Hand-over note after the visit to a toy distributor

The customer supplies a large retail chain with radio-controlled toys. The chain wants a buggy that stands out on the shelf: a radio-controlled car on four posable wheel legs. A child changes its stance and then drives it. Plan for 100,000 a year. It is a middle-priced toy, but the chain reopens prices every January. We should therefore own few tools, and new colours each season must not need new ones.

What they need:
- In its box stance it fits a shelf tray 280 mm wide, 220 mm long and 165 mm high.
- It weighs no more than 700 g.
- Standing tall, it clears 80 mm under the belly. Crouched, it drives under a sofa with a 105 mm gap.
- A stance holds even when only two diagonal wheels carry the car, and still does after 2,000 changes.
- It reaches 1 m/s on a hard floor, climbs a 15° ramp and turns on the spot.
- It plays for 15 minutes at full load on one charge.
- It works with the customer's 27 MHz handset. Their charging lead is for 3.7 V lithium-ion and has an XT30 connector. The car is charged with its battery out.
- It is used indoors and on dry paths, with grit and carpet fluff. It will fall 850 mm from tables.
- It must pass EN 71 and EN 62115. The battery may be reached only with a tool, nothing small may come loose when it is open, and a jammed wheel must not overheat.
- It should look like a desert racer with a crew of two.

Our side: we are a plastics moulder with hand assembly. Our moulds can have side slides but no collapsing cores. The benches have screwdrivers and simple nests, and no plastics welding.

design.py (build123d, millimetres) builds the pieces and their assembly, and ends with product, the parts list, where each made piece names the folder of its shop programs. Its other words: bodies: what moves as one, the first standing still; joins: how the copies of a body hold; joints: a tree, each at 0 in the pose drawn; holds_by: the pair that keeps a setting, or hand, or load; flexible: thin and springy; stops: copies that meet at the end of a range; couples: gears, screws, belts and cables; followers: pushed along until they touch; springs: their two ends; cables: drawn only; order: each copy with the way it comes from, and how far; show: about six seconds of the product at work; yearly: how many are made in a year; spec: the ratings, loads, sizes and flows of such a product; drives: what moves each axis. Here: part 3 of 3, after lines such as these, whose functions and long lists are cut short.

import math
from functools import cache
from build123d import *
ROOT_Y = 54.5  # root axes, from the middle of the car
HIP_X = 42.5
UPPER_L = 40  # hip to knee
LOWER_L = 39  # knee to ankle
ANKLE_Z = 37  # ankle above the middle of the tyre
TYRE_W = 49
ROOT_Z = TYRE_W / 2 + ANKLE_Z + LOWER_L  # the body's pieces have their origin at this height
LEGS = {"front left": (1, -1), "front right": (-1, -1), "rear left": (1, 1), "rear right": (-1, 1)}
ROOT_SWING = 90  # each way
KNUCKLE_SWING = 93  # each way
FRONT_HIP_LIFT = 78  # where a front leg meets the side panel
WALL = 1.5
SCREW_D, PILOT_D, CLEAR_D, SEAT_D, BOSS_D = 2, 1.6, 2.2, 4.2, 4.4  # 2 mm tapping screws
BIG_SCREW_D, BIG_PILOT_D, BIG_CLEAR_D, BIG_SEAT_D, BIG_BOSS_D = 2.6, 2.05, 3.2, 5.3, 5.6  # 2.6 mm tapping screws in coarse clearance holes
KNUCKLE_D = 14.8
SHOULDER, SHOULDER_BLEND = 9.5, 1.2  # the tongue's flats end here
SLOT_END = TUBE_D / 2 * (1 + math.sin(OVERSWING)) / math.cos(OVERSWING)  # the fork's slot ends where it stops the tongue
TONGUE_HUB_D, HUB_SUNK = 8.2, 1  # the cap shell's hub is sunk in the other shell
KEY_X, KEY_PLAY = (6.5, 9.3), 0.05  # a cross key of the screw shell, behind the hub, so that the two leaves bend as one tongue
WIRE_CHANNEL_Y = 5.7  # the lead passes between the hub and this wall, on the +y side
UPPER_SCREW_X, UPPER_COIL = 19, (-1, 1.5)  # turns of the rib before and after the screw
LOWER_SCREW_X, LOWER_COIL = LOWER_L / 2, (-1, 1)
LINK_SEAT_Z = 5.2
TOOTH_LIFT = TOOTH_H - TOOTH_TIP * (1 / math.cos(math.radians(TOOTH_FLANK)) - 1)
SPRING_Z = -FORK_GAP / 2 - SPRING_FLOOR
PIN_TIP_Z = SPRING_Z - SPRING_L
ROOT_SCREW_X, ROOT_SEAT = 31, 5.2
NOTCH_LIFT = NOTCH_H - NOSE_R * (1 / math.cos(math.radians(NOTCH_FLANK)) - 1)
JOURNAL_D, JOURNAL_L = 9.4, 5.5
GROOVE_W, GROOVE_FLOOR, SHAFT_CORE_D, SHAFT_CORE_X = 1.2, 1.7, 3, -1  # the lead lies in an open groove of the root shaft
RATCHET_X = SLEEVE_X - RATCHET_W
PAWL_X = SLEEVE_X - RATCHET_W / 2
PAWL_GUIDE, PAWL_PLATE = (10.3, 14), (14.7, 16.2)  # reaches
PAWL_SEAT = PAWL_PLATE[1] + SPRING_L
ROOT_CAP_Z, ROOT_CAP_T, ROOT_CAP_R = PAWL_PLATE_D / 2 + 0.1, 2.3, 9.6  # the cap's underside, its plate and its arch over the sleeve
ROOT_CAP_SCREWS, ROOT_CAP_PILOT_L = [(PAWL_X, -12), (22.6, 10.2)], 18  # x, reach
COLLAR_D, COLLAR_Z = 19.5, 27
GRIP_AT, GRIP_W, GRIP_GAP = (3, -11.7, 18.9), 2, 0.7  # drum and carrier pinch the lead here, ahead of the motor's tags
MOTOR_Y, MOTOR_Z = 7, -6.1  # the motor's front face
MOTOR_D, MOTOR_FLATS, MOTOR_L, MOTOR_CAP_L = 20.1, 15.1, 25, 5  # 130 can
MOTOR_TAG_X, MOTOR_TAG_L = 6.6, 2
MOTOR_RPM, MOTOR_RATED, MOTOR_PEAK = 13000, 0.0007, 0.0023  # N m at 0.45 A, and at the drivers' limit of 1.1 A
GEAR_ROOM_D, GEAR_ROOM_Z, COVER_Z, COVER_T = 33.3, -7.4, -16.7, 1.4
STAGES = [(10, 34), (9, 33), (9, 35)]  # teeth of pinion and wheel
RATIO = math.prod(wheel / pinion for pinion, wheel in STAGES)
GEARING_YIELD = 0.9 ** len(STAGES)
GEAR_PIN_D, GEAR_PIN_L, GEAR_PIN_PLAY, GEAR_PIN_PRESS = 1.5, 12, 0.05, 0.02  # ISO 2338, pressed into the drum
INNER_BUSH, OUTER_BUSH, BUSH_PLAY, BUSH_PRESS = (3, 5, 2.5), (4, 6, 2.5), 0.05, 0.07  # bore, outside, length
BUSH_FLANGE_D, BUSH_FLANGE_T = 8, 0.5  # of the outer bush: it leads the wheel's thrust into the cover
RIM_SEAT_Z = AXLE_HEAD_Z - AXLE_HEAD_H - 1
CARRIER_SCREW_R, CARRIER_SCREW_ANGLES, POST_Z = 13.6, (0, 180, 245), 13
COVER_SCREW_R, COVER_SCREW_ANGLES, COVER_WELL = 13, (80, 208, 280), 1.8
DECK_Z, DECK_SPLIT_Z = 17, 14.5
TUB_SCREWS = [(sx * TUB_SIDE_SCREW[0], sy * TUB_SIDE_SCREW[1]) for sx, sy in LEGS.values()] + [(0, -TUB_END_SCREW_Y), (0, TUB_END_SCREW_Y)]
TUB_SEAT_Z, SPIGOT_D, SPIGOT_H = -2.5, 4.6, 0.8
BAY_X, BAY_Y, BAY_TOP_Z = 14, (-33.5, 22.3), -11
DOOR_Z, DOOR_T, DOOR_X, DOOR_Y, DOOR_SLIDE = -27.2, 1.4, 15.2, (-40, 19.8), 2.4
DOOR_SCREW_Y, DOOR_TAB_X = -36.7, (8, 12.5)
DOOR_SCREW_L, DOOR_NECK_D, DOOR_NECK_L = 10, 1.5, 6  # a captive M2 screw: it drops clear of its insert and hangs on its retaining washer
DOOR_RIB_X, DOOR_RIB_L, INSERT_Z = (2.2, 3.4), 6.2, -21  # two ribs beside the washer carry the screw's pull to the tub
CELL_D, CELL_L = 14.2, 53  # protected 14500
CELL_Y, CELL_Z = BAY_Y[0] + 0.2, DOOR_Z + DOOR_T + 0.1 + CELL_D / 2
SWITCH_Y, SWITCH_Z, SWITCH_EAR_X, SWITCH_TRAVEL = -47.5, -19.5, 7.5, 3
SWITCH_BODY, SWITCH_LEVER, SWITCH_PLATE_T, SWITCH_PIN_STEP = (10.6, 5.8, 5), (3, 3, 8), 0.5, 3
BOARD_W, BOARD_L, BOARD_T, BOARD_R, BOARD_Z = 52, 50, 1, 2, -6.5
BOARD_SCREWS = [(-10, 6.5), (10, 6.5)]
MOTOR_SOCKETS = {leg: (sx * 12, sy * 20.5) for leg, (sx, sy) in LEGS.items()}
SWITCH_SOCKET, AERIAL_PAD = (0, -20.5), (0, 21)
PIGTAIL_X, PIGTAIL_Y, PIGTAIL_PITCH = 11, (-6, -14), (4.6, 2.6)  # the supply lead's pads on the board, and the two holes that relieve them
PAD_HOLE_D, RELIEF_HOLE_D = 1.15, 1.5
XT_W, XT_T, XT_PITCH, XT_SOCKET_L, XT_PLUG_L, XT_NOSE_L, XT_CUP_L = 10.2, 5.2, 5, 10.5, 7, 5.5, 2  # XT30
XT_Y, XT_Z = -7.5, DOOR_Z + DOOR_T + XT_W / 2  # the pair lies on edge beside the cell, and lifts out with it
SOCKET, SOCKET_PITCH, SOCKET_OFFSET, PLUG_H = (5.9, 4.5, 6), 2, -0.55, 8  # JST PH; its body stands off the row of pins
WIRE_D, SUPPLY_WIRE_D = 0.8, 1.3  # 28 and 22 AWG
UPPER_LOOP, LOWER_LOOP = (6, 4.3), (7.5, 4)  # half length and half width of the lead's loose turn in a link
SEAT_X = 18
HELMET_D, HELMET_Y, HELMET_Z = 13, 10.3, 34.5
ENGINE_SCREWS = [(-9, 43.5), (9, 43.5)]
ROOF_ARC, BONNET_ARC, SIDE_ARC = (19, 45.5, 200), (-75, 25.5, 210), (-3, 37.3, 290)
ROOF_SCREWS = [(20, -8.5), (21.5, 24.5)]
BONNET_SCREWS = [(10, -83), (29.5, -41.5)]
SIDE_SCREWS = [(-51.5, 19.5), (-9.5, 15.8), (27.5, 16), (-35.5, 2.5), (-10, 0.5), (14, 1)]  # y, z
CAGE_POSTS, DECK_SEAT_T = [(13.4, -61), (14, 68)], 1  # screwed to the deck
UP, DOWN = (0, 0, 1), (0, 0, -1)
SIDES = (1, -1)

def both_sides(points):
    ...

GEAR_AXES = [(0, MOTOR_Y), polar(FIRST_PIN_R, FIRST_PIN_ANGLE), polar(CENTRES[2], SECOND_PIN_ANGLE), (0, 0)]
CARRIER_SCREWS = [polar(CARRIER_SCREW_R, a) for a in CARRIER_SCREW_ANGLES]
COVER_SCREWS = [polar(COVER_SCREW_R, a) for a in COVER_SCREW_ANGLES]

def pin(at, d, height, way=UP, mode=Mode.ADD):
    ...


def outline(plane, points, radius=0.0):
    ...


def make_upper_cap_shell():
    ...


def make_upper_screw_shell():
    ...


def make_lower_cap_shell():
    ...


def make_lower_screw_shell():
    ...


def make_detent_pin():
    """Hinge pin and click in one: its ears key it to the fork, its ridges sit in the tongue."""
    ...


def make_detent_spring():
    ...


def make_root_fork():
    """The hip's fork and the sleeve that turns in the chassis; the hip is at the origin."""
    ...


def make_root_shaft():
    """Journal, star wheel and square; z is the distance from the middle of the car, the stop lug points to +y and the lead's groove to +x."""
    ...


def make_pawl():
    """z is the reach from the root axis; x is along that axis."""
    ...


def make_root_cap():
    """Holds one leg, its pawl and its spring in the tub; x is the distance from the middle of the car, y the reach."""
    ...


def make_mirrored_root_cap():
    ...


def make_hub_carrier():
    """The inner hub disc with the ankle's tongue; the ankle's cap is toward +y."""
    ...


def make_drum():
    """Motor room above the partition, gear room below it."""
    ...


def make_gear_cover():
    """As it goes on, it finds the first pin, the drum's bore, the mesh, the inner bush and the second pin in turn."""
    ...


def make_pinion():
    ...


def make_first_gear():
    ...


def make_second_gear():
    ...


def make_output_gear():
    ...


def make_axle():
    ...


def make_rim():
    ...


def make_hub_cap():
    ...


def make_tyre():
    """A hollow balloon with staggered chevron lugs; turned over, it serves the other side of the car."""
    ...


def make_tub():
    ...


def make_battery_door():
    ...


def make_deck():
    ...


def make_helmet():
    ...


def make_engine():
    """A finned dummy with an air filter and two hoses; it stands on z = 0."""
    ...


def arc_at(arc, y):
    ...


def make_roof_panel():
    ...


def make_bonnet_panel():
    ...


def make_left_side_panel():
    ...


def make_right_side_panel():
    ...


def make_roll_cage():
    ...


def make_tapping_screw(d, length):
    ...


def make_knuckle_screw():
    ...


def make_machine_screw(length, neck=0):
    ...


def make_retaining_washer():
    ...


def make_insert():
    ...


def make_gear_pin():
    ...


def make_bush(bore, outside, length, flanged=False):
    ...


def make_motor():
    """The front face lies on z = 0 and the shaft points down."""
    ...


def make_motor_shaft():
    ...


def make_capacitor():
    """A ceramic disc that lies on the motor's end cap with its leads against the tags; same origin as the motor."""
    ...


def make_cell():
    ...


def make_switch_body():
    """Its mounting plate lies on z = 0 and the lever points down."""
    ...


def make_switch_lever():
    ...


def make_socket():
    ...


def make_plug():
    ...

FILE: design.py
def xt_section(inset):
    """The keyed outline of an XT30, whose poles lie along y."""
    w, t, key = XT_W / 2 - inset, XT_T / 2 - inset, 1.5 - 0.6 * inset
    return outline(Plane.XY, [(-t, -w), (t, -w), (t, w - key), (t - key, w), (key - t, w), (-t, w - key)], 0.3)


def xt_body(length, way):
    extrude(xt_section(0), length, dir=way)
    for side in SIDES:  # solder cups
        pin((0, side * XT_PITCH / 2, way[2] * length), 2.4, XT_CUP_L, way)


def make_cell_socket():
    with BuildPart() as socket:
        xt_body(XT_SOCKET_L, DOWN)
        extrude(xt_section(0.7), XT_NOSE_L + 0.2, dir=DOWN, mode=Mode.SUBTRACT)
    return socket.part


def make_cell_plug():
    with BuildPart() as plug:
        xt_body(XT_PLUG_L, UP)
        extrude(xt_section(0.69), XT_NOSE_L, dir=DOWN)
    return plug.part


SOCKET_PLACES = [Pos(x, y, BOARD_T) for x, y in (*MOTOR_SOCKETS.values(), SWITCH_SOCKET)]  # on the board
PIGTAIL_PADS, PIGTAIL_HOLES = ([(PIGTAIL_X - side * pitch / 2, y) for side in SIDES] for y, pitch in zip(PIGTAIL_Y, PIGTAIL_PITCH))  # plus, minus


def make_receiver_board():
    with BuildPart() as board:
        with BuildSketch():
            RectangleRounded(BOARD_W, BOARD_L, BOARD_R)
            with Locations(*BOARD_SCREWS):
                Circle(CLEAR_D / 2, mode=Mode.SUBTRACT)
            with Locations(AERIAL_PAD, *[tuple((place * Pos(side * SOCKET_PITCH / 2, 0)).position)[:2] for place in SOCKET_PLACES for side in SIDES]):
                Circle(0.4, mode=Mode.SUBTRACT)
            with Locations(*PIGTAIL_PADS):
                Circle(PAD_HOLE_D / 2, mode=Mode.SUBTRACT)
            with Locations(*PIGTAIL_HOLES):
                Circle(RELIEF_HOLE_D / 2, mode=Mode.SUBTRACT)
        extrude(amount=BOARD_T)
    return board.part


# ---- Places

BODY = Pos(0, 0, ROOT_Z)
BOARD = BODY * Pos(0, 0, BOARD_Z)
SWITCH = BODY * Pos(0, SWITCH_Y, SWITCH_Z)
OVER = Rot(180, 0, 0)
XT = BODY * Pos(PIGTAIL_X, XT_Y, XT_Z) * Rot(90, 0, 0)
ROOT_CAPS = {leg: BODY * Pos(0, sy * ROOT_Y, 0) * Rot(0, 0, 90 + 90 * sy) for leg, (_, sy) in LEGS.items()}
CAP_LEGS = {"Root cap": ("front left", "rear right"), "Mirrored root cap": ("front right", "rear left")}
ROOTS = [Plane((0, sy * ROOT_Y, ROOT_Z), x_dir=(0, sx, 0), z_dir=(sx, 0, 0)).location for sx, sy in LEGS.values()]
PAWLS = [Plane((sx * PAWL_X, sy * ROOT_Y, ROOT_Z), x_dir=(1, 0, 0), z_dir=(0, -sy, 0)).location for sx, sy in LEGS.values()]
HIPS = [Plane((sx * HIP_X, sy * ROOT_Y, ROOT_Z), x_dir=(sx, 0, 0), z_dir=(0, sy, 0)).location for sx, sy in LEGS.values()]
KNEES = [Plane((sx * (HIP_X + UPPER_L), sy * ROOT_Y, ROOT_Z), x_dir=DOWN, z_dir=(0, sy, 0)).location for sx, sy in LEGS.values()]
HUBS = [Pos(sx * (HIP_X + UPPER_L), sy * ROOT_Y, TYRE_W / 2) * Rot(0, 0, 90 - 90 * sy) for sx, sy in LEGS.values()]
KNUCKLES = [place for hip, knee in zip(HIPS, KNEES) for place in (hip, knee, knee * Pos(LOWER_L, 0, 0))]
MOTORS = [hub * Pos(0, MOTOR_Y, MOTOR_Z) for hub in HUBS]


def gear_turns():
    """The angle of each gear, from the motor to the axle, at which its teeth lie in its neighbour's gaps."""
    turns = [0.0]
    for (pinion, wheel), (a, b) in reversed(list(zip(STAGES, zip(GEAR_AXES, GEAR_AXES[1:])))):
        toward = math.degrees(math.atan2(a[1] - b[1], a[0] - b[0]))
        turns.insert(0, (toward + 180 - (180 - (toward - turns[0]) * wheel) / pinion) % (360 / pinion))
    return turns


GEARS = [[hub * Pos(*axis) * Rot(0, 0, turn) for hub in HUBS] for axis, turn in zip(GEAR_AXES, gear_turns())]
TOP_SCREWS = [BODY * Pos(x, y, arc_at(arc, y)) for arc, screws in ((ROOF_ARC, ROOF_SCREWS), (BONNET_ARC, BONNET_SCREWS)) for x, y in both_sides(screws)]
FLANK_SCREWS = [BODY * Pos(side * arc_at(SIDE_ARC, y), y, z) * Rot(0, side * 90, 0) for side in SIDES for y, z in SIDE_SCREWS]

if __name__ == "__main__":
    upper_cap, upper_screw, lower_cap, lower_screw = make_upper_cap_shell(), make_upper_screw_shell(), make_lower_cap_shell(), make_lower_screw_shell()
    detent_pin, spring, knuckle_screw = make_detent_pin(), make_detent_spring(), make_knuckle_screw()
    root_fork, root_shaft, pawl, root_cap, mirrored_cap = make_root_fork(), make_root_shaft(), make_pawl(), make_root_cap(), make_mirrored_root_cap()
    carrier, drum, cover, axle, rim, hub_cap, tyre = make_hub_carrier(), make_drum(), make_gear_cover(), make_axle(), make_rim(), make_hub_cap(), make_tyre()
    pinion, first_gear, second_gear, output_gear = make_pinion(), make_first_gear(), make_second_gear(), make_output_gear()
    motor, motor_shaft, capacitor, gear_pin = make_motor(), make_motor_shaft(), make_capacitor(), make_gear_pin()
    inner_bush, outer_bush, axle_screw = make_bush(*INNER_BUSH), make_bush(*OUTER_BUSH, flanged=True), make_machine_screw(4)
    helmet, socket, plug = make_helmet(), make_socket(), make_plug()
    screw = {length: make_tapping_screw(SCREW_D, length) for length in (5, 6, 8, 10, 12)}
    chassis_screw = make_tapping_screw(BIG_SCREW_D, 10)
    assembly = Compound(children=[
        BODY * make_tub(),  # Tub-1
        BODY * make_deck(),  # Deck-1
        BODY * make_roll_cage(),  # Roll cage-1
        BODY * make_roof_panel(),  # Roof panel-1
        BODY * make_bonnet_panel(),  # Bonnet panel-1
        BODY * make_left_side_panel(),  # Left side panel-1
        BODY * make_right_side_panel(),  # Right side panel-1
        BODY * Pos(0, 0, DECK_Z) * make_engine(),  # Dummy engine-1
        *[BODY * Pos(side * SEAT_X, HELMET_Y, HELMET_Z) * helmet for side in SIDES],  # Helmet
        BODY * make_battery_door(),  # Battery door-1
        BODY * Pos(0, CELL_Y, CELL_Z) * Rot(-90, 0, 0) * make_cell(),  # Lithium cell-1
        XT * make_cell_plug(),  # Cell plug-1
        XT * make_cell_socket(),  # Cell socket-1
        SWITCH * make_switch_body(),  # Switch body-1
        SWITCH * make_switch_lever(),  # Switch lever-1
        BOARD * make_receiver_board(),  # Receiver board-1
        *[BOARD * place * socket for place in SOCKET_PLACES],  # Socket
        *[BOARD * place * plug for place in SOCKET_PLACES],  # Plug
        *[place * screw[5] for place in TOP_SCREWS + FLANK_SCREWS],  # Panel screw
        *[BODY * Pos(x, y, DECK_Z - DECK_SEAT_T) * OVER * screw[5] for x, y in both_sides(CAGE_POSTS) + ENGINE_SCREWS],  # Deck screw
        *[BODY * Pos(x, y, TUB_SEAT_Z) * OVER * chassis_screw for x, y in TUB_SCREWS],  # Chassis screw
        *[BOARD * Pos(x, y, BOARD_T) * screw[5] for x, y in BOARD_SCREWS],  # Board screw
        *[SWITCH * Pos(side * SWITCH_EAR_X, 0, SWITCH_PLATE_T) * screw[5] for side in SIDES],  # Switch screw
        BODY * Pos(0, DOOR_SCREW_Y, INSERT_Z) * OVER * make_insert(),  # Door insert-1
        BODY * Pos(0, DOOR_SCREW_Y, DOOR_Z) * OVER * make_machine_screw(DOOR_SCREW_L, DOOR_NECK_L),  # Door screw-1
        BODY * Pos(0, DOOR_SCREW_Y, DOOR_Z + DOOR_T) * make_retaining_washer(),  # Retaining washer-1
        *[place * root_shaft for place in ROOTS],  # Root shaft
        *[place * pawl for place in PAWLS],  # Pawl
        *[ROOT_CAPS[leg] * root_cap for leg in CAP_LEGS["Root cap"]],  # Root cap
        *[ROOT_CAPS[leg] * mirrored_cap for leg in CAP_LEGS["Mirrored root cap"]],  # Mirrored root cap
        *[BODY * Pos(sx * x, sy * (ROOT_Y - reach), ROOT_CAP_Z + ROOT_CAP_T) * screw[12] for sx, sy in LEGS.values() for x, reach in ROOT_CAP_SCREWS],  # Cap screw
        *[place * root_fork for place in HIPS],  # Root fork
        *[place * Pos(ROOT_SCREW_X - HIP_X, side * ROOT_SEAT, 0) * Rot(-side * 90, 0, 0) * screw[5] for place in HIPS for side in SIDES],  # Root screw
        *[place * upper_cap for place in HIPS],  # Upper cap shell
        *[place * upper_screw for place in HIPS],  # Upper screw shell
        *[place * lower_cap for place in KNEES],  # Lower cap shell
        *[place * lower_screw for place in KNEES],  # Lower screw shell
        *[place * Pos(x, 0, -LINK_SEAT_Z) * OVER * screw[10] for hip, knee in zip(HIPS, KNEES) for place, x in ((hip, UPPER_SCREW_X), (knee, LOWER_SCREW_X))],  # Link screw
        *[place * detent_pin for place in KNUCKLES],  # Detent pin
        *[place * Pos(0, 0, PIN_TIP_Z) * spring for place in KNUCKLES],  # Detent spring
        *[place * Pos(0, 0, PAWL_PLATE[1]) * spring for place in PAWLS],  # Detent spring
        *[place * Pos(0, 0, PIN_TIP_Z) * OVER * knuckle_screw for place in KNUCKLES],  # Knuckle screw
        *[hub * carrier for hub in HUBS],  # Hub carrier
        *[hub * drum for hub in HUBS],  # Drum
        *[hub * cover for hub in HUBS],  # Gear cover
        *[hub * Pos(x, y, POST_Z - COVER_T) * OVER * screw[8] for hub in HUBS for x, y in CARRIER_SCREWS],  # Drum screw

        *[hub * Pos(x, y, COVER_Z - COVER_T + COVER_WELL) * OVER * screw[6] for hub in HUBS for x, y in COVER_SCREWS],  # Cover screw
        *[place * motor for place in MOTORS],  # Motor
        *[place * motor_shaft for place in MOTORS],  # Motor shaft
        *[place * capacitor for place in MOTORS],  # Capacitor
        *[place * pinion for place in GEARS[0]],  # Pinion
        *[place * first_gear for place in GEARS[1]],  # First gear
        *[place * second_gear for place in GEARS[2]],  # Second gear
        *[place * output_gear for place in GEARS[3]],  # Output gear
        *[hub * Pos(x, y, MOTOR_Z - GEAR_PIN_L) * gear_pin for hub in HUBS for x, y in GEAR_AXES[1:3]],  # Gear pin
        *[hub * Pos(0, 0, MOTOR_Z - INNER_BUSH[2]) * inner_bush for hub in HUBS],  # Inner bush
        *[hub * Pos(0, 0, COVER_Z - COVER_T - BUSH_FLANGE_T) * outer_bush for hub in HUBS],  # Outer bush
        *[hub * axle for hub in HUBS],  # Axle
        *[hub * rim for hub in HUBS],  # Rim
        *[hub * Pos(0, 0, RIM_SEAT_Z) * OVER * axle_screw for hub in HUBS],  # Axle screw
        *[hub * hub_cap for hub in HUBS],  # Hub cap
        *[hub * Rot(90 - 90 * sx, 0, 0) * tyre for hub, (sx, _) in zip(HUBS, LEGS.values())],  # Tyre
    ])


# ---- How it goes together and moves


def spot(place, *point):
    return [round(v, 3) for v in (place * Pos(*point)).position]


def way(place, *direction):
    return [round(v, 4) for v in ((place * Pos(*direction)).position - place.position).normalized()]


def copies(name, first, count):
    return [f"{name}-{first + k}" for k in range(count)]


def put(names, direction=None, travel=20):
    step = {"put": [names] if isinstance(names, str) else names}
    return step | {"from": list(direction), "travel": travel} if direction else step


def moulded(folder, material="ABS", finish="black plastic"):
    return {"folder": folder, "material": material, "finish": finish}


def motor_wire(k, leg, core):
    """One core of a motor's twin lead; core 1 is the striped one, from pin 1 of the plug to the motor's plus tag.
    The lead lies in the root shaft's groove and passes every hinge hub on the same side. A hinge draws or gives 8 mm at its stop, 24 mm in all.
    The loose turn in each link closes and springs open by 14 mm or more each way, 31 mm in all, and lies next to the hinges that it feeds."""
    (sx, sy), shaft, hip, knee, hub = LEGS[leg], ROOTS[k], HIPS[k], KNEES[k], HUBS[k]
    lane, stack, outside = (TONGUE_HUB_D / 2 + WIRE_CHANNEL_Y) / 2, core * WIRE_D / 2, -sx * sy  # outside: 1 where the lead takes the outside of the bent knee
    (plug_x, plug_y), (grip_x, grip_y, grip_z), tag_z = MOTOR_SOCKETS[leg], GRIP_AT, MOTOR_Z + MOTOR_L + 1.4
    groove, ahead = GROOVE_FLOOR + WIRE_D + 0.05 - outside * stack, (1, 0, 0)
    at = lambda body, place, point, direction: [body, spot(place, *point), way(place, *direction)]
    root, upper, lower, drive = (f"{leg} {body}" for body in ("root", "upper link", "lower link", "hub"))

    def loop(body, place, middle, size):
        length, half = size[0] - outside, size[1]
        end = length - half + 0.6
        turn = [(end, half, -0.9, ahead), (length, 0, -0.6, (0, -1, 0)), (end, -half, -0.2, (-1, 0, 0)), (-end, -half, 0.2, (-1, 0, 0)), (-length, 0, 0.6, (0, 1, 0)), (-end, half, 0.9, ahead)]
        return [at(body, place, (middle + x, y, z + stack), direction) for x, y, z, direction in turn]

    points = [at("chassis", BOARD, (plug_x - core * SOCKET_PITCH / 2, plug_y, BOARD_T + PLUG_H), UP),
              at("chassis", BODY, (sx * 6.5 - stack, sy * 27, 8), (-sx * 0.5, sy, 0)),
              at("chassis", BODY, (sx * 2.2 - stack, sy * (ROOT_Y - 9), 1), (0, sy, -0.2)),
              at(root, shaft, (groove, 0, RATCHET_X - JOURNAL_L), UP),
              at(root, shaft, (groove, 0, ROOT_SCREW_X), UP),
              at(root, hip, (-KNUCKLE_D / 2 + 0.9, 3.2, stack), (1, 0.8, 0)),
              at(upper, hip, (0, lane, stack), ahead),
              at(upper, hip, (SHOULDER + WALL, lane, stack), ahead),
              *loop(upper, hip, UPPER_SCREW_X, UPPER_LOOP),
              at(upper, hip, (UPPER_L - SHOULDER - WALL, lane, stack), ahead)]
    if outside > 0:
        points += [at(upper, hip, (UPPER_L, lane, stack), ahead), at(upper, hip, (UPPER_L + lane, 0, stack), (0, -1, 0)), at(lower, knee, (SLOT_END + 1, LOWER_LOOP[1] + 0.3, stack), ahead)]
    else:
        points += [at(upper, hip, (UPPER_L - KEY_X[0], lane, stack), ahead), at(lower, knee, (SLOT_END + 0.5, 2.6, stack), (1, 0.1, 0))]
    points += [*loop(lower, knee, LOWER_SCREW_X, LOWER_LOOP),
               at(lower, knee, (LOWER_L - SLOT_END - 1, LOWER_LOOP[1] + 0.3, stack), ahead),
               at(drive, hub, (-lane, stack, ANKLE_Z), DOWN),
               at(drive, hub, (-lane, stack, COLLAR_Z - WALL), DOWN),
               at(drive, hub, (-3.2 + stack, -6, grip_z + 1), (0.3, -1, -0.4)),
               at(drive, hub, (grip_x, grip_y + stack, grip_z), ahead),
               at(drive, hub, (8.6 - stack, -6, grip_z + 0.5), (0, 1, 0.2))]
    if core > 0:
        points += [at(drive, hub, (8.2, 0, tag_z), (0, 1, 0)), at(drive, hub, (MOTOR_TAG_X, MOTOR_Y - 1, tag_z), (-0.3, 1, 0))]
    else:
        points += [at(drive, hub, (3, -1, tag_z + 1.4), (-1, 0.2, 0.1)), at(drive, hub, (-3, 1.6, tag_z + 0.9), (-1, 0.6, -0.1)), at(drive, hub, (-MOTOR_TAG_X, MOTOR_Y - 1, tag_z), (-0.3, 1, 0))]
    return {"d": WIRE_D, "finish": "dark grey plastic" if core > 0 else "black plastic", "through": points}


def body_wires():
    """The cell's lead; the supply lead, whose 40 mm of slack let the plug lift out of the bay; the switch's two wires; and the aerial, whose far end is free."""
    at = lambda point, direction: ["chassis", spot(BODY, *point), list(direction)]
    wires, ahead, back = [], (0, -1, 0), (0, 1, 0)
    plug_end, socket_end, roof = XT_Y - XT_PLUG_L - XT_CUP_L, XT_Y + XT_SOCKET_L + XT_CUP_L, BAY_TOP_Z - 1.3
    for side, colour, pad, (x, y) in zip(SIDES, ("red", "black"), PIGTAIL_PADS, PIGTAIL_HOLES):
        pole, start, board_top = XT_Z - side * XT_PITCH / 2, CELL_Z - side * SUPPLY_WIRE_D / 2, BOARD_Z + BOARD_T
        bend = (pad[1] - y) / 2 + 0.3
        low = min(pole, roof - 2 * bend)
        wires.append({"d": SUPPLY_WIRE_D, "finish": f"{colour} plastic", "through": [
            at((CELL_D / 2 - 0.1, CELL_Y + 1.5, start), (1, 0.2, 0)), at((PIGTAIL_X + 0.3, CELL_Y + 6, start), (0, 1, -0.1)), at((PIGTAIL_X, plug_end, pole), back)]})
        wires.append({"d": SUPPLY_WIRE_D, "finish": f"{colour} plastic", "through": [
            at((*pad, board_top), UP), at(((pad[0] + x) / 2, (pad[1] + y) / 2, board_top + bend), ahead), at((x, y, board_top), DOWN), at((x, y, roof + bend), DOWN), at((x, y + bend, roof), back),
            at((x, socket_end + 8, roof), back), at((x, socket_end + 8 + (roof - low) / 2, (roof + low) / 2), DOWN), at((x, socket_end + 8, low), ahead), at((PIGTAIL_X, socket_end, pole), ahead)]})
        x, y = SWITCH_SOCKET
        tag = (side + 1) * SWITCH_PIN_STEP / 2  # the middle tag, and the one that the lever is pushed toward
        wires.append({"d": WIRE_D, "finish": "yellow plastic", "through": [
            at((x + side * SOCKET_PITCH / 2, y, board_top + PLUG_H), UP), at((side * 0.6, y - 6, 8), ahead), at((side * 0.6, SWITCH_Y + 8, -2), (0, -0.9, -1)), at((tag, SWITCH_Y, SWITCH_Z + SWITCH_BODY[2] + 2.5), DOWN)]})
    x, y = AERIAL_PAD
    wires.append({"d": WIRE_D, "finish": "white plastic", "through": [
        at((x, y, BOARD_Z + BOARD_T), UP), at((-10, y - 6, 12), (-1, -0.6, 0)), at((-24, 0, 12), ahead), at((-24, -14, 12), ahead), at((0, -26, 13), (1, 0, 0)), at((24, -14, 12), back), at((24, 26, 12), back)]})
    return wires


def leg_entries(k, leg):
    """Bodies, joints, springs, gearing and order of assembly of one leg."""
    n, (sx, sy), hip, knee, hub = k + 1, LEGS[leg], HIPS[k], KNEES[k], HUBS[k]
    one = lambda name: f"{name}-{n}"
    name = lambda what: f"{leg} {what}"
    pins, screws, springs = (copies(piece, 3 * k + 1, 3) for piece in ("Detent pin", "Knuckle screw", "Detent spring"))
    pawl_spring, gear_pins, link_screws, root_screws = f"Detent spring-{12 + n}", copies("Gear pin", 2 * k + 1, 2), copies("Link screw", 2 * k + 1, 2), copies("Root screw", 2 * k + 1, 2)
    drum_screws, cover_screws = copies("Drum screw", 3 * k + 1, 3), copies("Cover screw", 3 * k + 1, 3)
    root_cap = next(f"{piece}-{legs.index(leg) + 1}" for piece, legs in CAP_LEGS.items() if leg in legs)
    cap, back, out, hinge = (0, sy, 0), (0, -sy, 0), (sx, 0, 0), [0, sx, 0]
    straight = {name("knee"): -90}
    entries = {key: [] for key in ("joints", "followers", "springs", "stops")}
    entries["bodies"] = {
        name("root"): [one("Root shaft"), one("Root fork"), *root_screws, springs[0]],
        name("upper link"): [one("Upper cap shell"), one("Upper screw shell"), link_screws[0]],
        name("lower link"): [one("Lower cap shell"), one("Lower screw shell"), link_screws[1], *springs[1:]],
        name("hub"): [*map(one, ("Hub carrier", "Drum", "Gear cover", "Motor", "Capacitor", "Inner bush", "Outer bush")), *gear_pins, *drum_screws, *cover_screws],
        name("wheel"): [*map(one, ("Axle", "Output gear", "Rim", "Axle screw", "Hub cap", "Tyre"))],
        name("rotor"): [one("Motor shaft"), one("Pinion")], name("first gear"): [one("First gear")], name("second gear"): [one("Second gear")], name("pawl"): [one("Pawl")]}
    entries["joints"] += [
        {"name": name("root"), "type": "hinge", "on": "chassis", "moves": name("root"), "at": spot(hip, 0, 0, 0), "axis": [sy, 0, 0], "range": [-ROOT_SWING, ROOT_SWING], "after": straight, "lifted": True, "holds_by": [one("Pawl"), one("Root shaft")]},
        {"name": name("pawl"), "type": "slide", "on": "chassis", "moves": name("pawl"), "at": spot(PAWLS[k], 0, 0, PAWL_PLATE[0]), "axis": list(back), "range": [0, round(NOTCH_LIFT, 2)]}]
    entries["followers"].append({"joint": name("pawl"), "between": [one("Pawl"), one("Root shaft")], "toward": -1})
    entries["springs"].append({"copy": pawl_spring, "from": [name("pawl"), spot(PAWLS[k], 0, 0, PAWL_PLATE[1])], "to": ["chassis", spot(PAWLS[k], 0, 0, PAWL_SEAT)]})
    entries["stops"] += [{"joint": name("root"), "at": end * ROOT_SWING, "between": [one("Root shaft"), "Tub-1"]} for end in SIDES]
    knuckles = [  # joint, the bodies before and after it, the fork's body, fork, tongue, range, what moves first
        ("hip", "root", "upper link", "root", "Root fork", "Upper cap shell", [-(FRONT_HIP_LIFT if sy < 0 else KNUCKLE_SWING), KNUCKLE_SWING], straight),
        ("knee", "upper link", "lower link", "lower link", "Lower cap shell", "Upper cap shell", [-90 - KNUCKLE_SWING, KNUCKLE_SWING - 90], {}),
        ("ankle", "lower link", "hub", "lower link", "Lower cap shell", "Hub carrier", [-KNUCKLE_SWING, KNUCKLE_SWING], straight)]
    for j, (joint, before, after, forked, fork, tongue, swing, first) in enumerate(knuckles):
        place, click = KNUCKLES[3 * k + j], name(f"{joint} click")
        entries["bodies"][click] = [pins[j], screws[j]]
        entries["joints"] += [
            {"name": name(joint), "type": "hinge", "on": name(before), "moves": name(after), "at": spot(place, 0, 0, 0), "axis": hinge, "range": swing, "lifted": True, "holds_by": [pins[j], one(tongue)]} | ({"after": first} if first else {}),
            {"name": click, "type": "slide", "on": name(forked), "moves": click, "at": spot(place, 0, 0, 0), "axis": list(cap), "range": [0, round(TOOTH_LIFT, 2)]}]
        entries["followers"].append({"joint": click, "between": [pins[j], one(tongue)], "toward": -1})
        entries["springs"].append({"copy": springs[j], "from": [click, spot(place, 0, 0, PIN_TIP_Z)], "to": [name(forked), spot(place, 0, 0, SPRING_Z)]})
        entries["stops"] += [{"joint": name(joint), "at": end, "between": [one(fork), one(tongue)]} for end in swing if end != -FRONT_HIP_LIFT]
    train = [("rotor", "Pinion"), ("first gear", "First gear"), ("second gear", "Second gear"), ("wheel", "Output gear")]
    entries["joints"] += [{"name": name(body), "type": "hinge", "on": name("hub"), "moves": name(body), "at": spot(hub, *axis, 0), "axis": [0, 0, -sx]} for (body, _), axis in reversed(list(zip(train, GEAR_AXES)))]
    entries["couples"] = [{"follows": name(fast), "drive": name(slow), "ratio": -wheel / pinion, "between": [one(small), one(large)]}
                          for (fast, small), (slow, large), (pinion, wheel) in reversed(list(zip(train, train[1:], STAGES)))]
    entries["drives"] = [{"joint": name("wheel"), "by": [one("Motor"), one("Motor shaft")], "rated": round(MOTOR_RATED * RATIO * GEARING_YIELD, 3), "peak": round(MOTOR_PEAK * RATIO * GEARING_YIELD, 2),
                          "speed": round(MOTOR_RPM * 6 / RATIO), "brake": False}]
    entries["joins"] = [[one("Pinion"), one("Motor shaft"), "press"], [one("Capacitor"), one("Motor"), "solder"], [one("Inner bush"), one("Drum"), "press"], [one("Outer bush"), one("Gear cover"), "press"],
                        *[[gear_pin, one("Drum"), "press"] for gear_pin in gear_pins],
                        [one("Output gear"), one("Axle"), "press"],  # on the knurl, against a shim that leaves 0.2 of end play
                        [one("Tyre"), one("Rim"), "press"],  # the soft beads are stretched on
                        [one("Hub cap"), one("Rim"), "snap"]]
    entries["cables"] = [motor_wire(k, leg, core) for core in SIDES]
    group = lambda what, *steps: {"group": name(what), "steps": list(steps)}
    hinge_pin = lambda j: [put(pins[j], cap, 30), put(springs[j], back), put(screws[j], back)]
    entries["order"] = [  # gears and clicks are greased
        group("motor", put([one("Motor"), one("Motor shaft")]), put(one("Pinion"), DOWN, 10), put(one("Capacitor"), UP, 10)),
        group("output", put(one("Gear cover")), put(one("Outer bush"), DOWN, 10), put(one("Axle"), DOWN), put(one("Output gear"), UP)),
        group("tyred rim", put(one("Rim")), put(one("Tyre"), DOWN, 55)),
        # The lead comes with its plug on. Its bare ends go through the carrier's slot to the motor, and it is laid in the drum's grip.
        group("drive", put(one("Drum")), put(one("Inner bush"), UP, 45), put("@" + name("motor"), UP, 45), put(one("Hub carrier"), UP), put(drum_screws, DOWN, 45),
              put(gear_pins, DOWN), put(one("First gear"), DOWN), put(one("Second gear"), DOWN), put("@" + name("output"), DOWN), put(cover_screws, DOWN)),
        # Both links lie open in a nest while the lead is laid in, once round each screw boss. The plug passes through the root fork, and the lead slips into the shaft's groove.
        group("leg", put(one("Lower screw shell")), put("@" + name("drive"), cap, 40), put(one("Upper screw shell"), cap), put(one("Upper cap shell"), cap), put(one("Lower cap shell"), cap), put(link_screws, back),
              *hinge_pin(2), *hinge_pin(1), put(one("Root fork"), (-sx, 0, 0)), *hinge_pin(0),
              put(one("Root shaft"), (-sx, 0, 0)), put(root_screws[0], way(hip, 0, 1, 0), 10), put(root_screws[1], way(hip, 0, -1, 0), 10),
              put("@" + name("tyred rim"), DOWN, 55), put(one("Axle screw"), DOWN, 12), put(one("Hub cap"), DOWN, 12)),
        # Leg, pawl and spring are laid in without load; the cap's wedge squeezes the spring, and the cap holds all three.
        group("root click", put(one("Pawl")), put(pawl_spring, back, 10)),
        put("@" + name("leg"), UP, 140),
        {"put": ["@" + name("root click")], "path": [[0, -sy * round(NOTCH_LIFT, 2), 0], [0, 0, 25]]},
        put(root_cap, UP, 25), put(copies("Cap screw", 2 * k + 1, 2), UP)]
    return entries


def all_legs(key):
    return [entry for entries in LEG_ENTRIES for entry in entries[key]]


def posed(**angles):
    return {f"{leg} {joint}": angle for leg in LEGS for joint, angle in angles.items()}


LEG_ENTRIES = [leg_entries(k, leg) for k, leg in enumerate(LEGS)]
MOTOR_NAME = "small brushed DC motor 130, 3.7 V, 13000 rpm, knurled shaft 2 x 5.5"
SWITCH_NAME = "slide switch SPDT with ears, 0.5 A, 3 mm travel"
GLOSS = "glossy black plastic"

product = {
    "name": "Radio-controlled buggy on four posable wheel legs",
    "yearly": 100000,
    "pieces": {
        "Tub": moulded("tub"),
        "Deck": moulded("deck"),
        "Roll cage": moulded("roll_cage"),
        "Roof panel": moulded("roof_panel", finish=GLOSS),
        "Bonnet panel": moulded("bonnet_panel", finish=GLOSS),
        "Left side panel": moulded("left_side_panel", finish=GLOSS),
        "Right side panel": moulded("right_side_panel", finish=GLOSS),
        "Dummy engine": moulded("dummy_engine"),
        "Helmet": moulded("helmet"),
        "Battery door": moulded("battery_door"),
        "Root shaft": moulded("root_shaft", "PA6"),
        "Pawl": moulded("pawl", "acetal (POM)", "white plastic"),
        "Root cap": moulded("root_cap"),
        "Mirrored root cap": moulded("mirrored_root_cap"),
        "Root fork": moulded("root_fork"),
        "Upper cap shell": moulded("upper_cap_shell"),
        "Upper screw shell": moulded("upper_screw_shell"),
        "Lower cap shell": moulded("lower_cap_shell"),
        "Lower screw shell": moulded("lower_screw_shell"),
        "Detent pin": moulded("detent_pin", "acetal (POM)"),
        "Detent spring": {"folder": "detent_spring", "material": "spring steel", "finish": "steel"},
        "Hub carrier": moulded("hub_carrier"),
        "Drum": moulded("drum"),
        "Gear cover": moulded("gear_cover"),
        "Pinion": moulded("pinion", "PA6", "white plastic"),
        "First gear": moulded("first_gear", "acetal (POM)", "white plastic"),
        "Second gear": moulded("second_gear", "PA6", "white plastic"),
        "Output gear": moulded("output_gear", "acetal (POM)", "white plastic"),
        "Axle": {"folder": "axle", "material": "cold-heading steel C10C", "finish": "zinc steel"},
        "Rim": moulded("rim"),
        "Hub cap": moulded("hub_cap"),
        "Tyre": moulded("tyre", "TPE", "#ff5a1e plastic"),
        "Receiver board": {"folder": "receiver_board", "material": "FR4", "finish": "green plastic"},
        "Motor": {"bought": MOTOR_NAME, "material": "steel", "finish": "zinc steel", "grams": 16.6},
        "Motor shaft": {"bought": MOTOR_NAME, "material": "steel", "finish": "steel", "grams": 0.27},
        "Capacitor": {"bought": "ceramic disc capacitor 100 nF 50 V", "material": "ceramic", "finish": "#c8862d plastic", "grams": 0.1},
        "Lithium cell": {"bought": "lithium-ion cell 14500, 3.7 V, 600 mAh, 10 C, with leads and a 6 A protection circuit that reads its own thermistor", "material": "steel", "finish": "blue plastic", "grams": 19},
        "Cell plug": {"bought": "XT30 plug, 2 poles, 15 A", "material": "PA6", "finish": "yellow plastic", "grams": 0.9},
        "Cell socket": {"bought": "XT30 socket, 2 poles, 15 A", "material": "PA6", "finish": "yellow plastic", "grams": 0.8},
        "Switch body": {"bought": SWITCH_NAME, "material": "steel", "finish": "zinc steel", "grams": 1},
        "Switch lever": {"bought": SWITCH_NAME, "material": "pom", "finish": "black plastic", "grams": 0.1},
        "Socket": {"bought": "JST PH board socket B2B-PH-K, 2 poles", "material": "PA6", "finish": "white plastic", "grams": 0.1},
        "Plug": {"bought": "JST PH plug PHR-2, 2 poles", "material": "PA6", "finish": "white plastic", "grams": 0.1},
        "Gear pin": {"bought": "ISO2338 1.5x12"},
        "Inner bush": {"bought": "sintered bronze bush 3 x 5 x 2.5", "material": "sintered bronze", "finish": "bronze", "grams": 0.2},
        "Outer bush": {"bought": "flanged sintered bronze bush 4 x 6 x 2.5, flange 8 x 0.5", "material": "sintered bronze", "finish": "bronze", "grams": 0.33},
        "Knuckle screw": {"bought": "washer-head tapping screw 2.6 x 8, washer 10", "material": "steel", "finish": "blackened steel", "grams": 0.6,
                          "threads": [{"male": True, "d": BIG_SCREW_D, "pitch": -1.17, "from": [0, 0, 0], "to": [0, 0, -8]}]},
        "Axle screw": {"bought": "ISO7045 M2x4"},  # bought with a locking patch on its thread
        "Door insert": {"bought": "INSERT M2x4"},
        "Door screw": {"bought": "captive pan-head screw M2 x 10, neck 1.5 x 6", "material": "steel", "finish": "nickel steel", "grams": 0.28,
                       "threads": [{"male": True, "d": 2, "pitch": 0.4, "from": [0, 0, -DOOR_NECK_L], "to": [0, 0, -DOOR_SCREW_L]}]},
        "Retaining washer": {"bought": "nylon retaining washer for M2, 1.55 x 4 x 0.4", "material": "PA6", "finish": "white plastic", "grams": 0.005, "flexible": True},
        "Chassis screw": {"bought": "TAPPING 2.6x10"},
        **{piece: {"bought": f"TAPPING 2x{length}", "finish": "nickel steel"} for piece, length in (
            ("Panel screw", 5), ("Deck screw", 5), ("Board screw", 5), ("Switch screw", 5), ("Root screw", 5), ("Cap screw", 12), ("Link screw", 10), ("Drum screw", 8), ("Cover screw", 6))},
    },
    "bodies": {"chassis": ["Tub-1"], "switch lever": ["Switch lever-1"], **{body: names for entries in LEG_ENTRIES for body, names in entries["bodies"].items()}},
    "joins": [*all_legs("joins"), *[[helmet, "Deck-1", "glue"] for helmet in copies("Helmet", 1, 2)],
              *[[socket, "Receiver board-1", "solder"] for socket in copies("Socket", 1, 5)],
              ["Retaining washer-1", "Battery door-1", "press"],
              ["Door insert-1", "Tub-1", "press"],  # pressed in hot, so that the plastic flows into its knurl
              *[[plug, socket, "press"] for plug, socket in zip([*copies("Plug", 1, 5), "Cell plug-1"], [*copies("Socket", 1, 5), "Cell socket-1"])]],  # a friction lock that is pulled apart by hand
    "joints": [*all_legs("joints"), {"name": "power switch", "type": "slide", "on": "chassis", "moves": "switch lever", "at": spot(SWITCH, 0, 0, 0), "axis": [1, 0, 0], "range": [0, SWITCH_TRAVEL],
                                     "holds_by": ["Switch lever-1", "Switch body-1"]}],
    "stops": all_legs("stops"),
    "couples": all_legs("couples"),
    "followers": all_legs("followers"),
    "springs": all_legs("springs"),
    "drives": all_legs("drives"),
    # Supply: one rail, 3.7 V from the protected cell (6 A), by the XT30 pair (15 A) and 22 AWG leads, through a resettable fuse F1 that holds 3 A and the transistors Q2 and Q3.
    # The power switch (Plug-5) carries only their gate current; open, it cuts all drives.
    # Each motor has its own bridge, limited to 1.1 A by its sense resistor, and its own resettable fuse (F2 to F5), which holds 0.5 A and opens under a jammed wheel.
    # A motor takes 0.45 A at its rating. All four take 1.8 A, and never more than 4.4 A as they start, reverse or stall; the rail then stays over 2.8 V.
    # Front and rear left motors: driver U2, by Plug-1 and Plug-3 (2 A). Front and rear right motors: driver U3, by Plug-2 and Plug-4.
    # The four legs are wired alike; the right side's sockets are reversed on the board.
    # The aerial feeds the 27 MHz stage, which is tuned at C2 before the deck goes on, and the decoder U1; D1 and C11 hold both up while the rail dips.
    # There are no brakes, encoders, sensors or fans.
    "cables": [*all_legs("cables"), *body_wires()],
    "order": [
        put("Tub-1"), put("Door insert-1", DOWN), put(["Switch body-1", "Switch lever-1"], UP, 40), put(copies("Switch screw", 1, 2), UP, 40),
        {"group": "receiver", "steps": [put("Receiver board-1"), put(copies("Socket", 1, 5), UP, 10)]},
        put("@receiver", UP, 30), put(copies("Board screw", 1, 2), UP),
        *all_legs("order"),
        put(copies("Plug", 1, 5), UP),
        {"group": "top", "steps": [
            put("Deck-1"), put(copies("Helmet", 1, 2), UP), put("Dummy engine-1", UP, 30), put("Roll cage-1", UP, 55), put(copies("Deck screw", 1, 6), DOWN, 30),
            put(["Roof panel-1", "Bonnet panel-1"], UP), put(copies("Panel screw", 1, 8), UP),
            put("Left side panel-1", (1, 0, 0)), put(copies("Panel screw", 9, 6), (1, 0, 0)), put("Right side panel-1", (-1, 0, 0)), put(copies("Panel screw", 15, 6), (-1, 0, 0))]},
        put("@top", UP, 40), put(copies("Chassis screw", 1, 6), DOWN, 45),
        {"group": "cell connector", "steps": [put("Cell socket-1"), put("Cell plug-1", (0, -1, 0), 10)]},
        put("Lithium cell-1", DOWN, 25), put("@cell connector", DOWN, 25),
        {"group": "door", "steps": [put("Battery door-1"), put("Retaining washer-1", UP, 8)]},
        {"put": ["@door"], "path": [[0, 0.2 - DOOR_SLIDE, 0], [0, 0, -15]]},
        put("Door screw-1", DOWN, 12)],  # its thread passes the washer, which springs back onto the neck and keeps it from then on
    "show": [
        {"move": {"power switch": SWITCH_TRAVEL} | posed(knee=-90, ankle=90), "seconds": 1},
        {"move": posed(ankle=0), "seconds": 0.7},
        {"move": posed(root=45), "seconds": 0.6},
        {"move": posed(hip=90, ankle=-90), "seconds": 1.2},
        {"move": posed(wheel=720), "seconds": 1.5, "steady": True},
        {"move": {f"{leg} wheel": 720 + sx * 360 for leg, (sx, _) in LEGS.items()}, "seconds": 1, "steady": True}],
    "spec": {"grams": 550, "volts": 3.7},
}
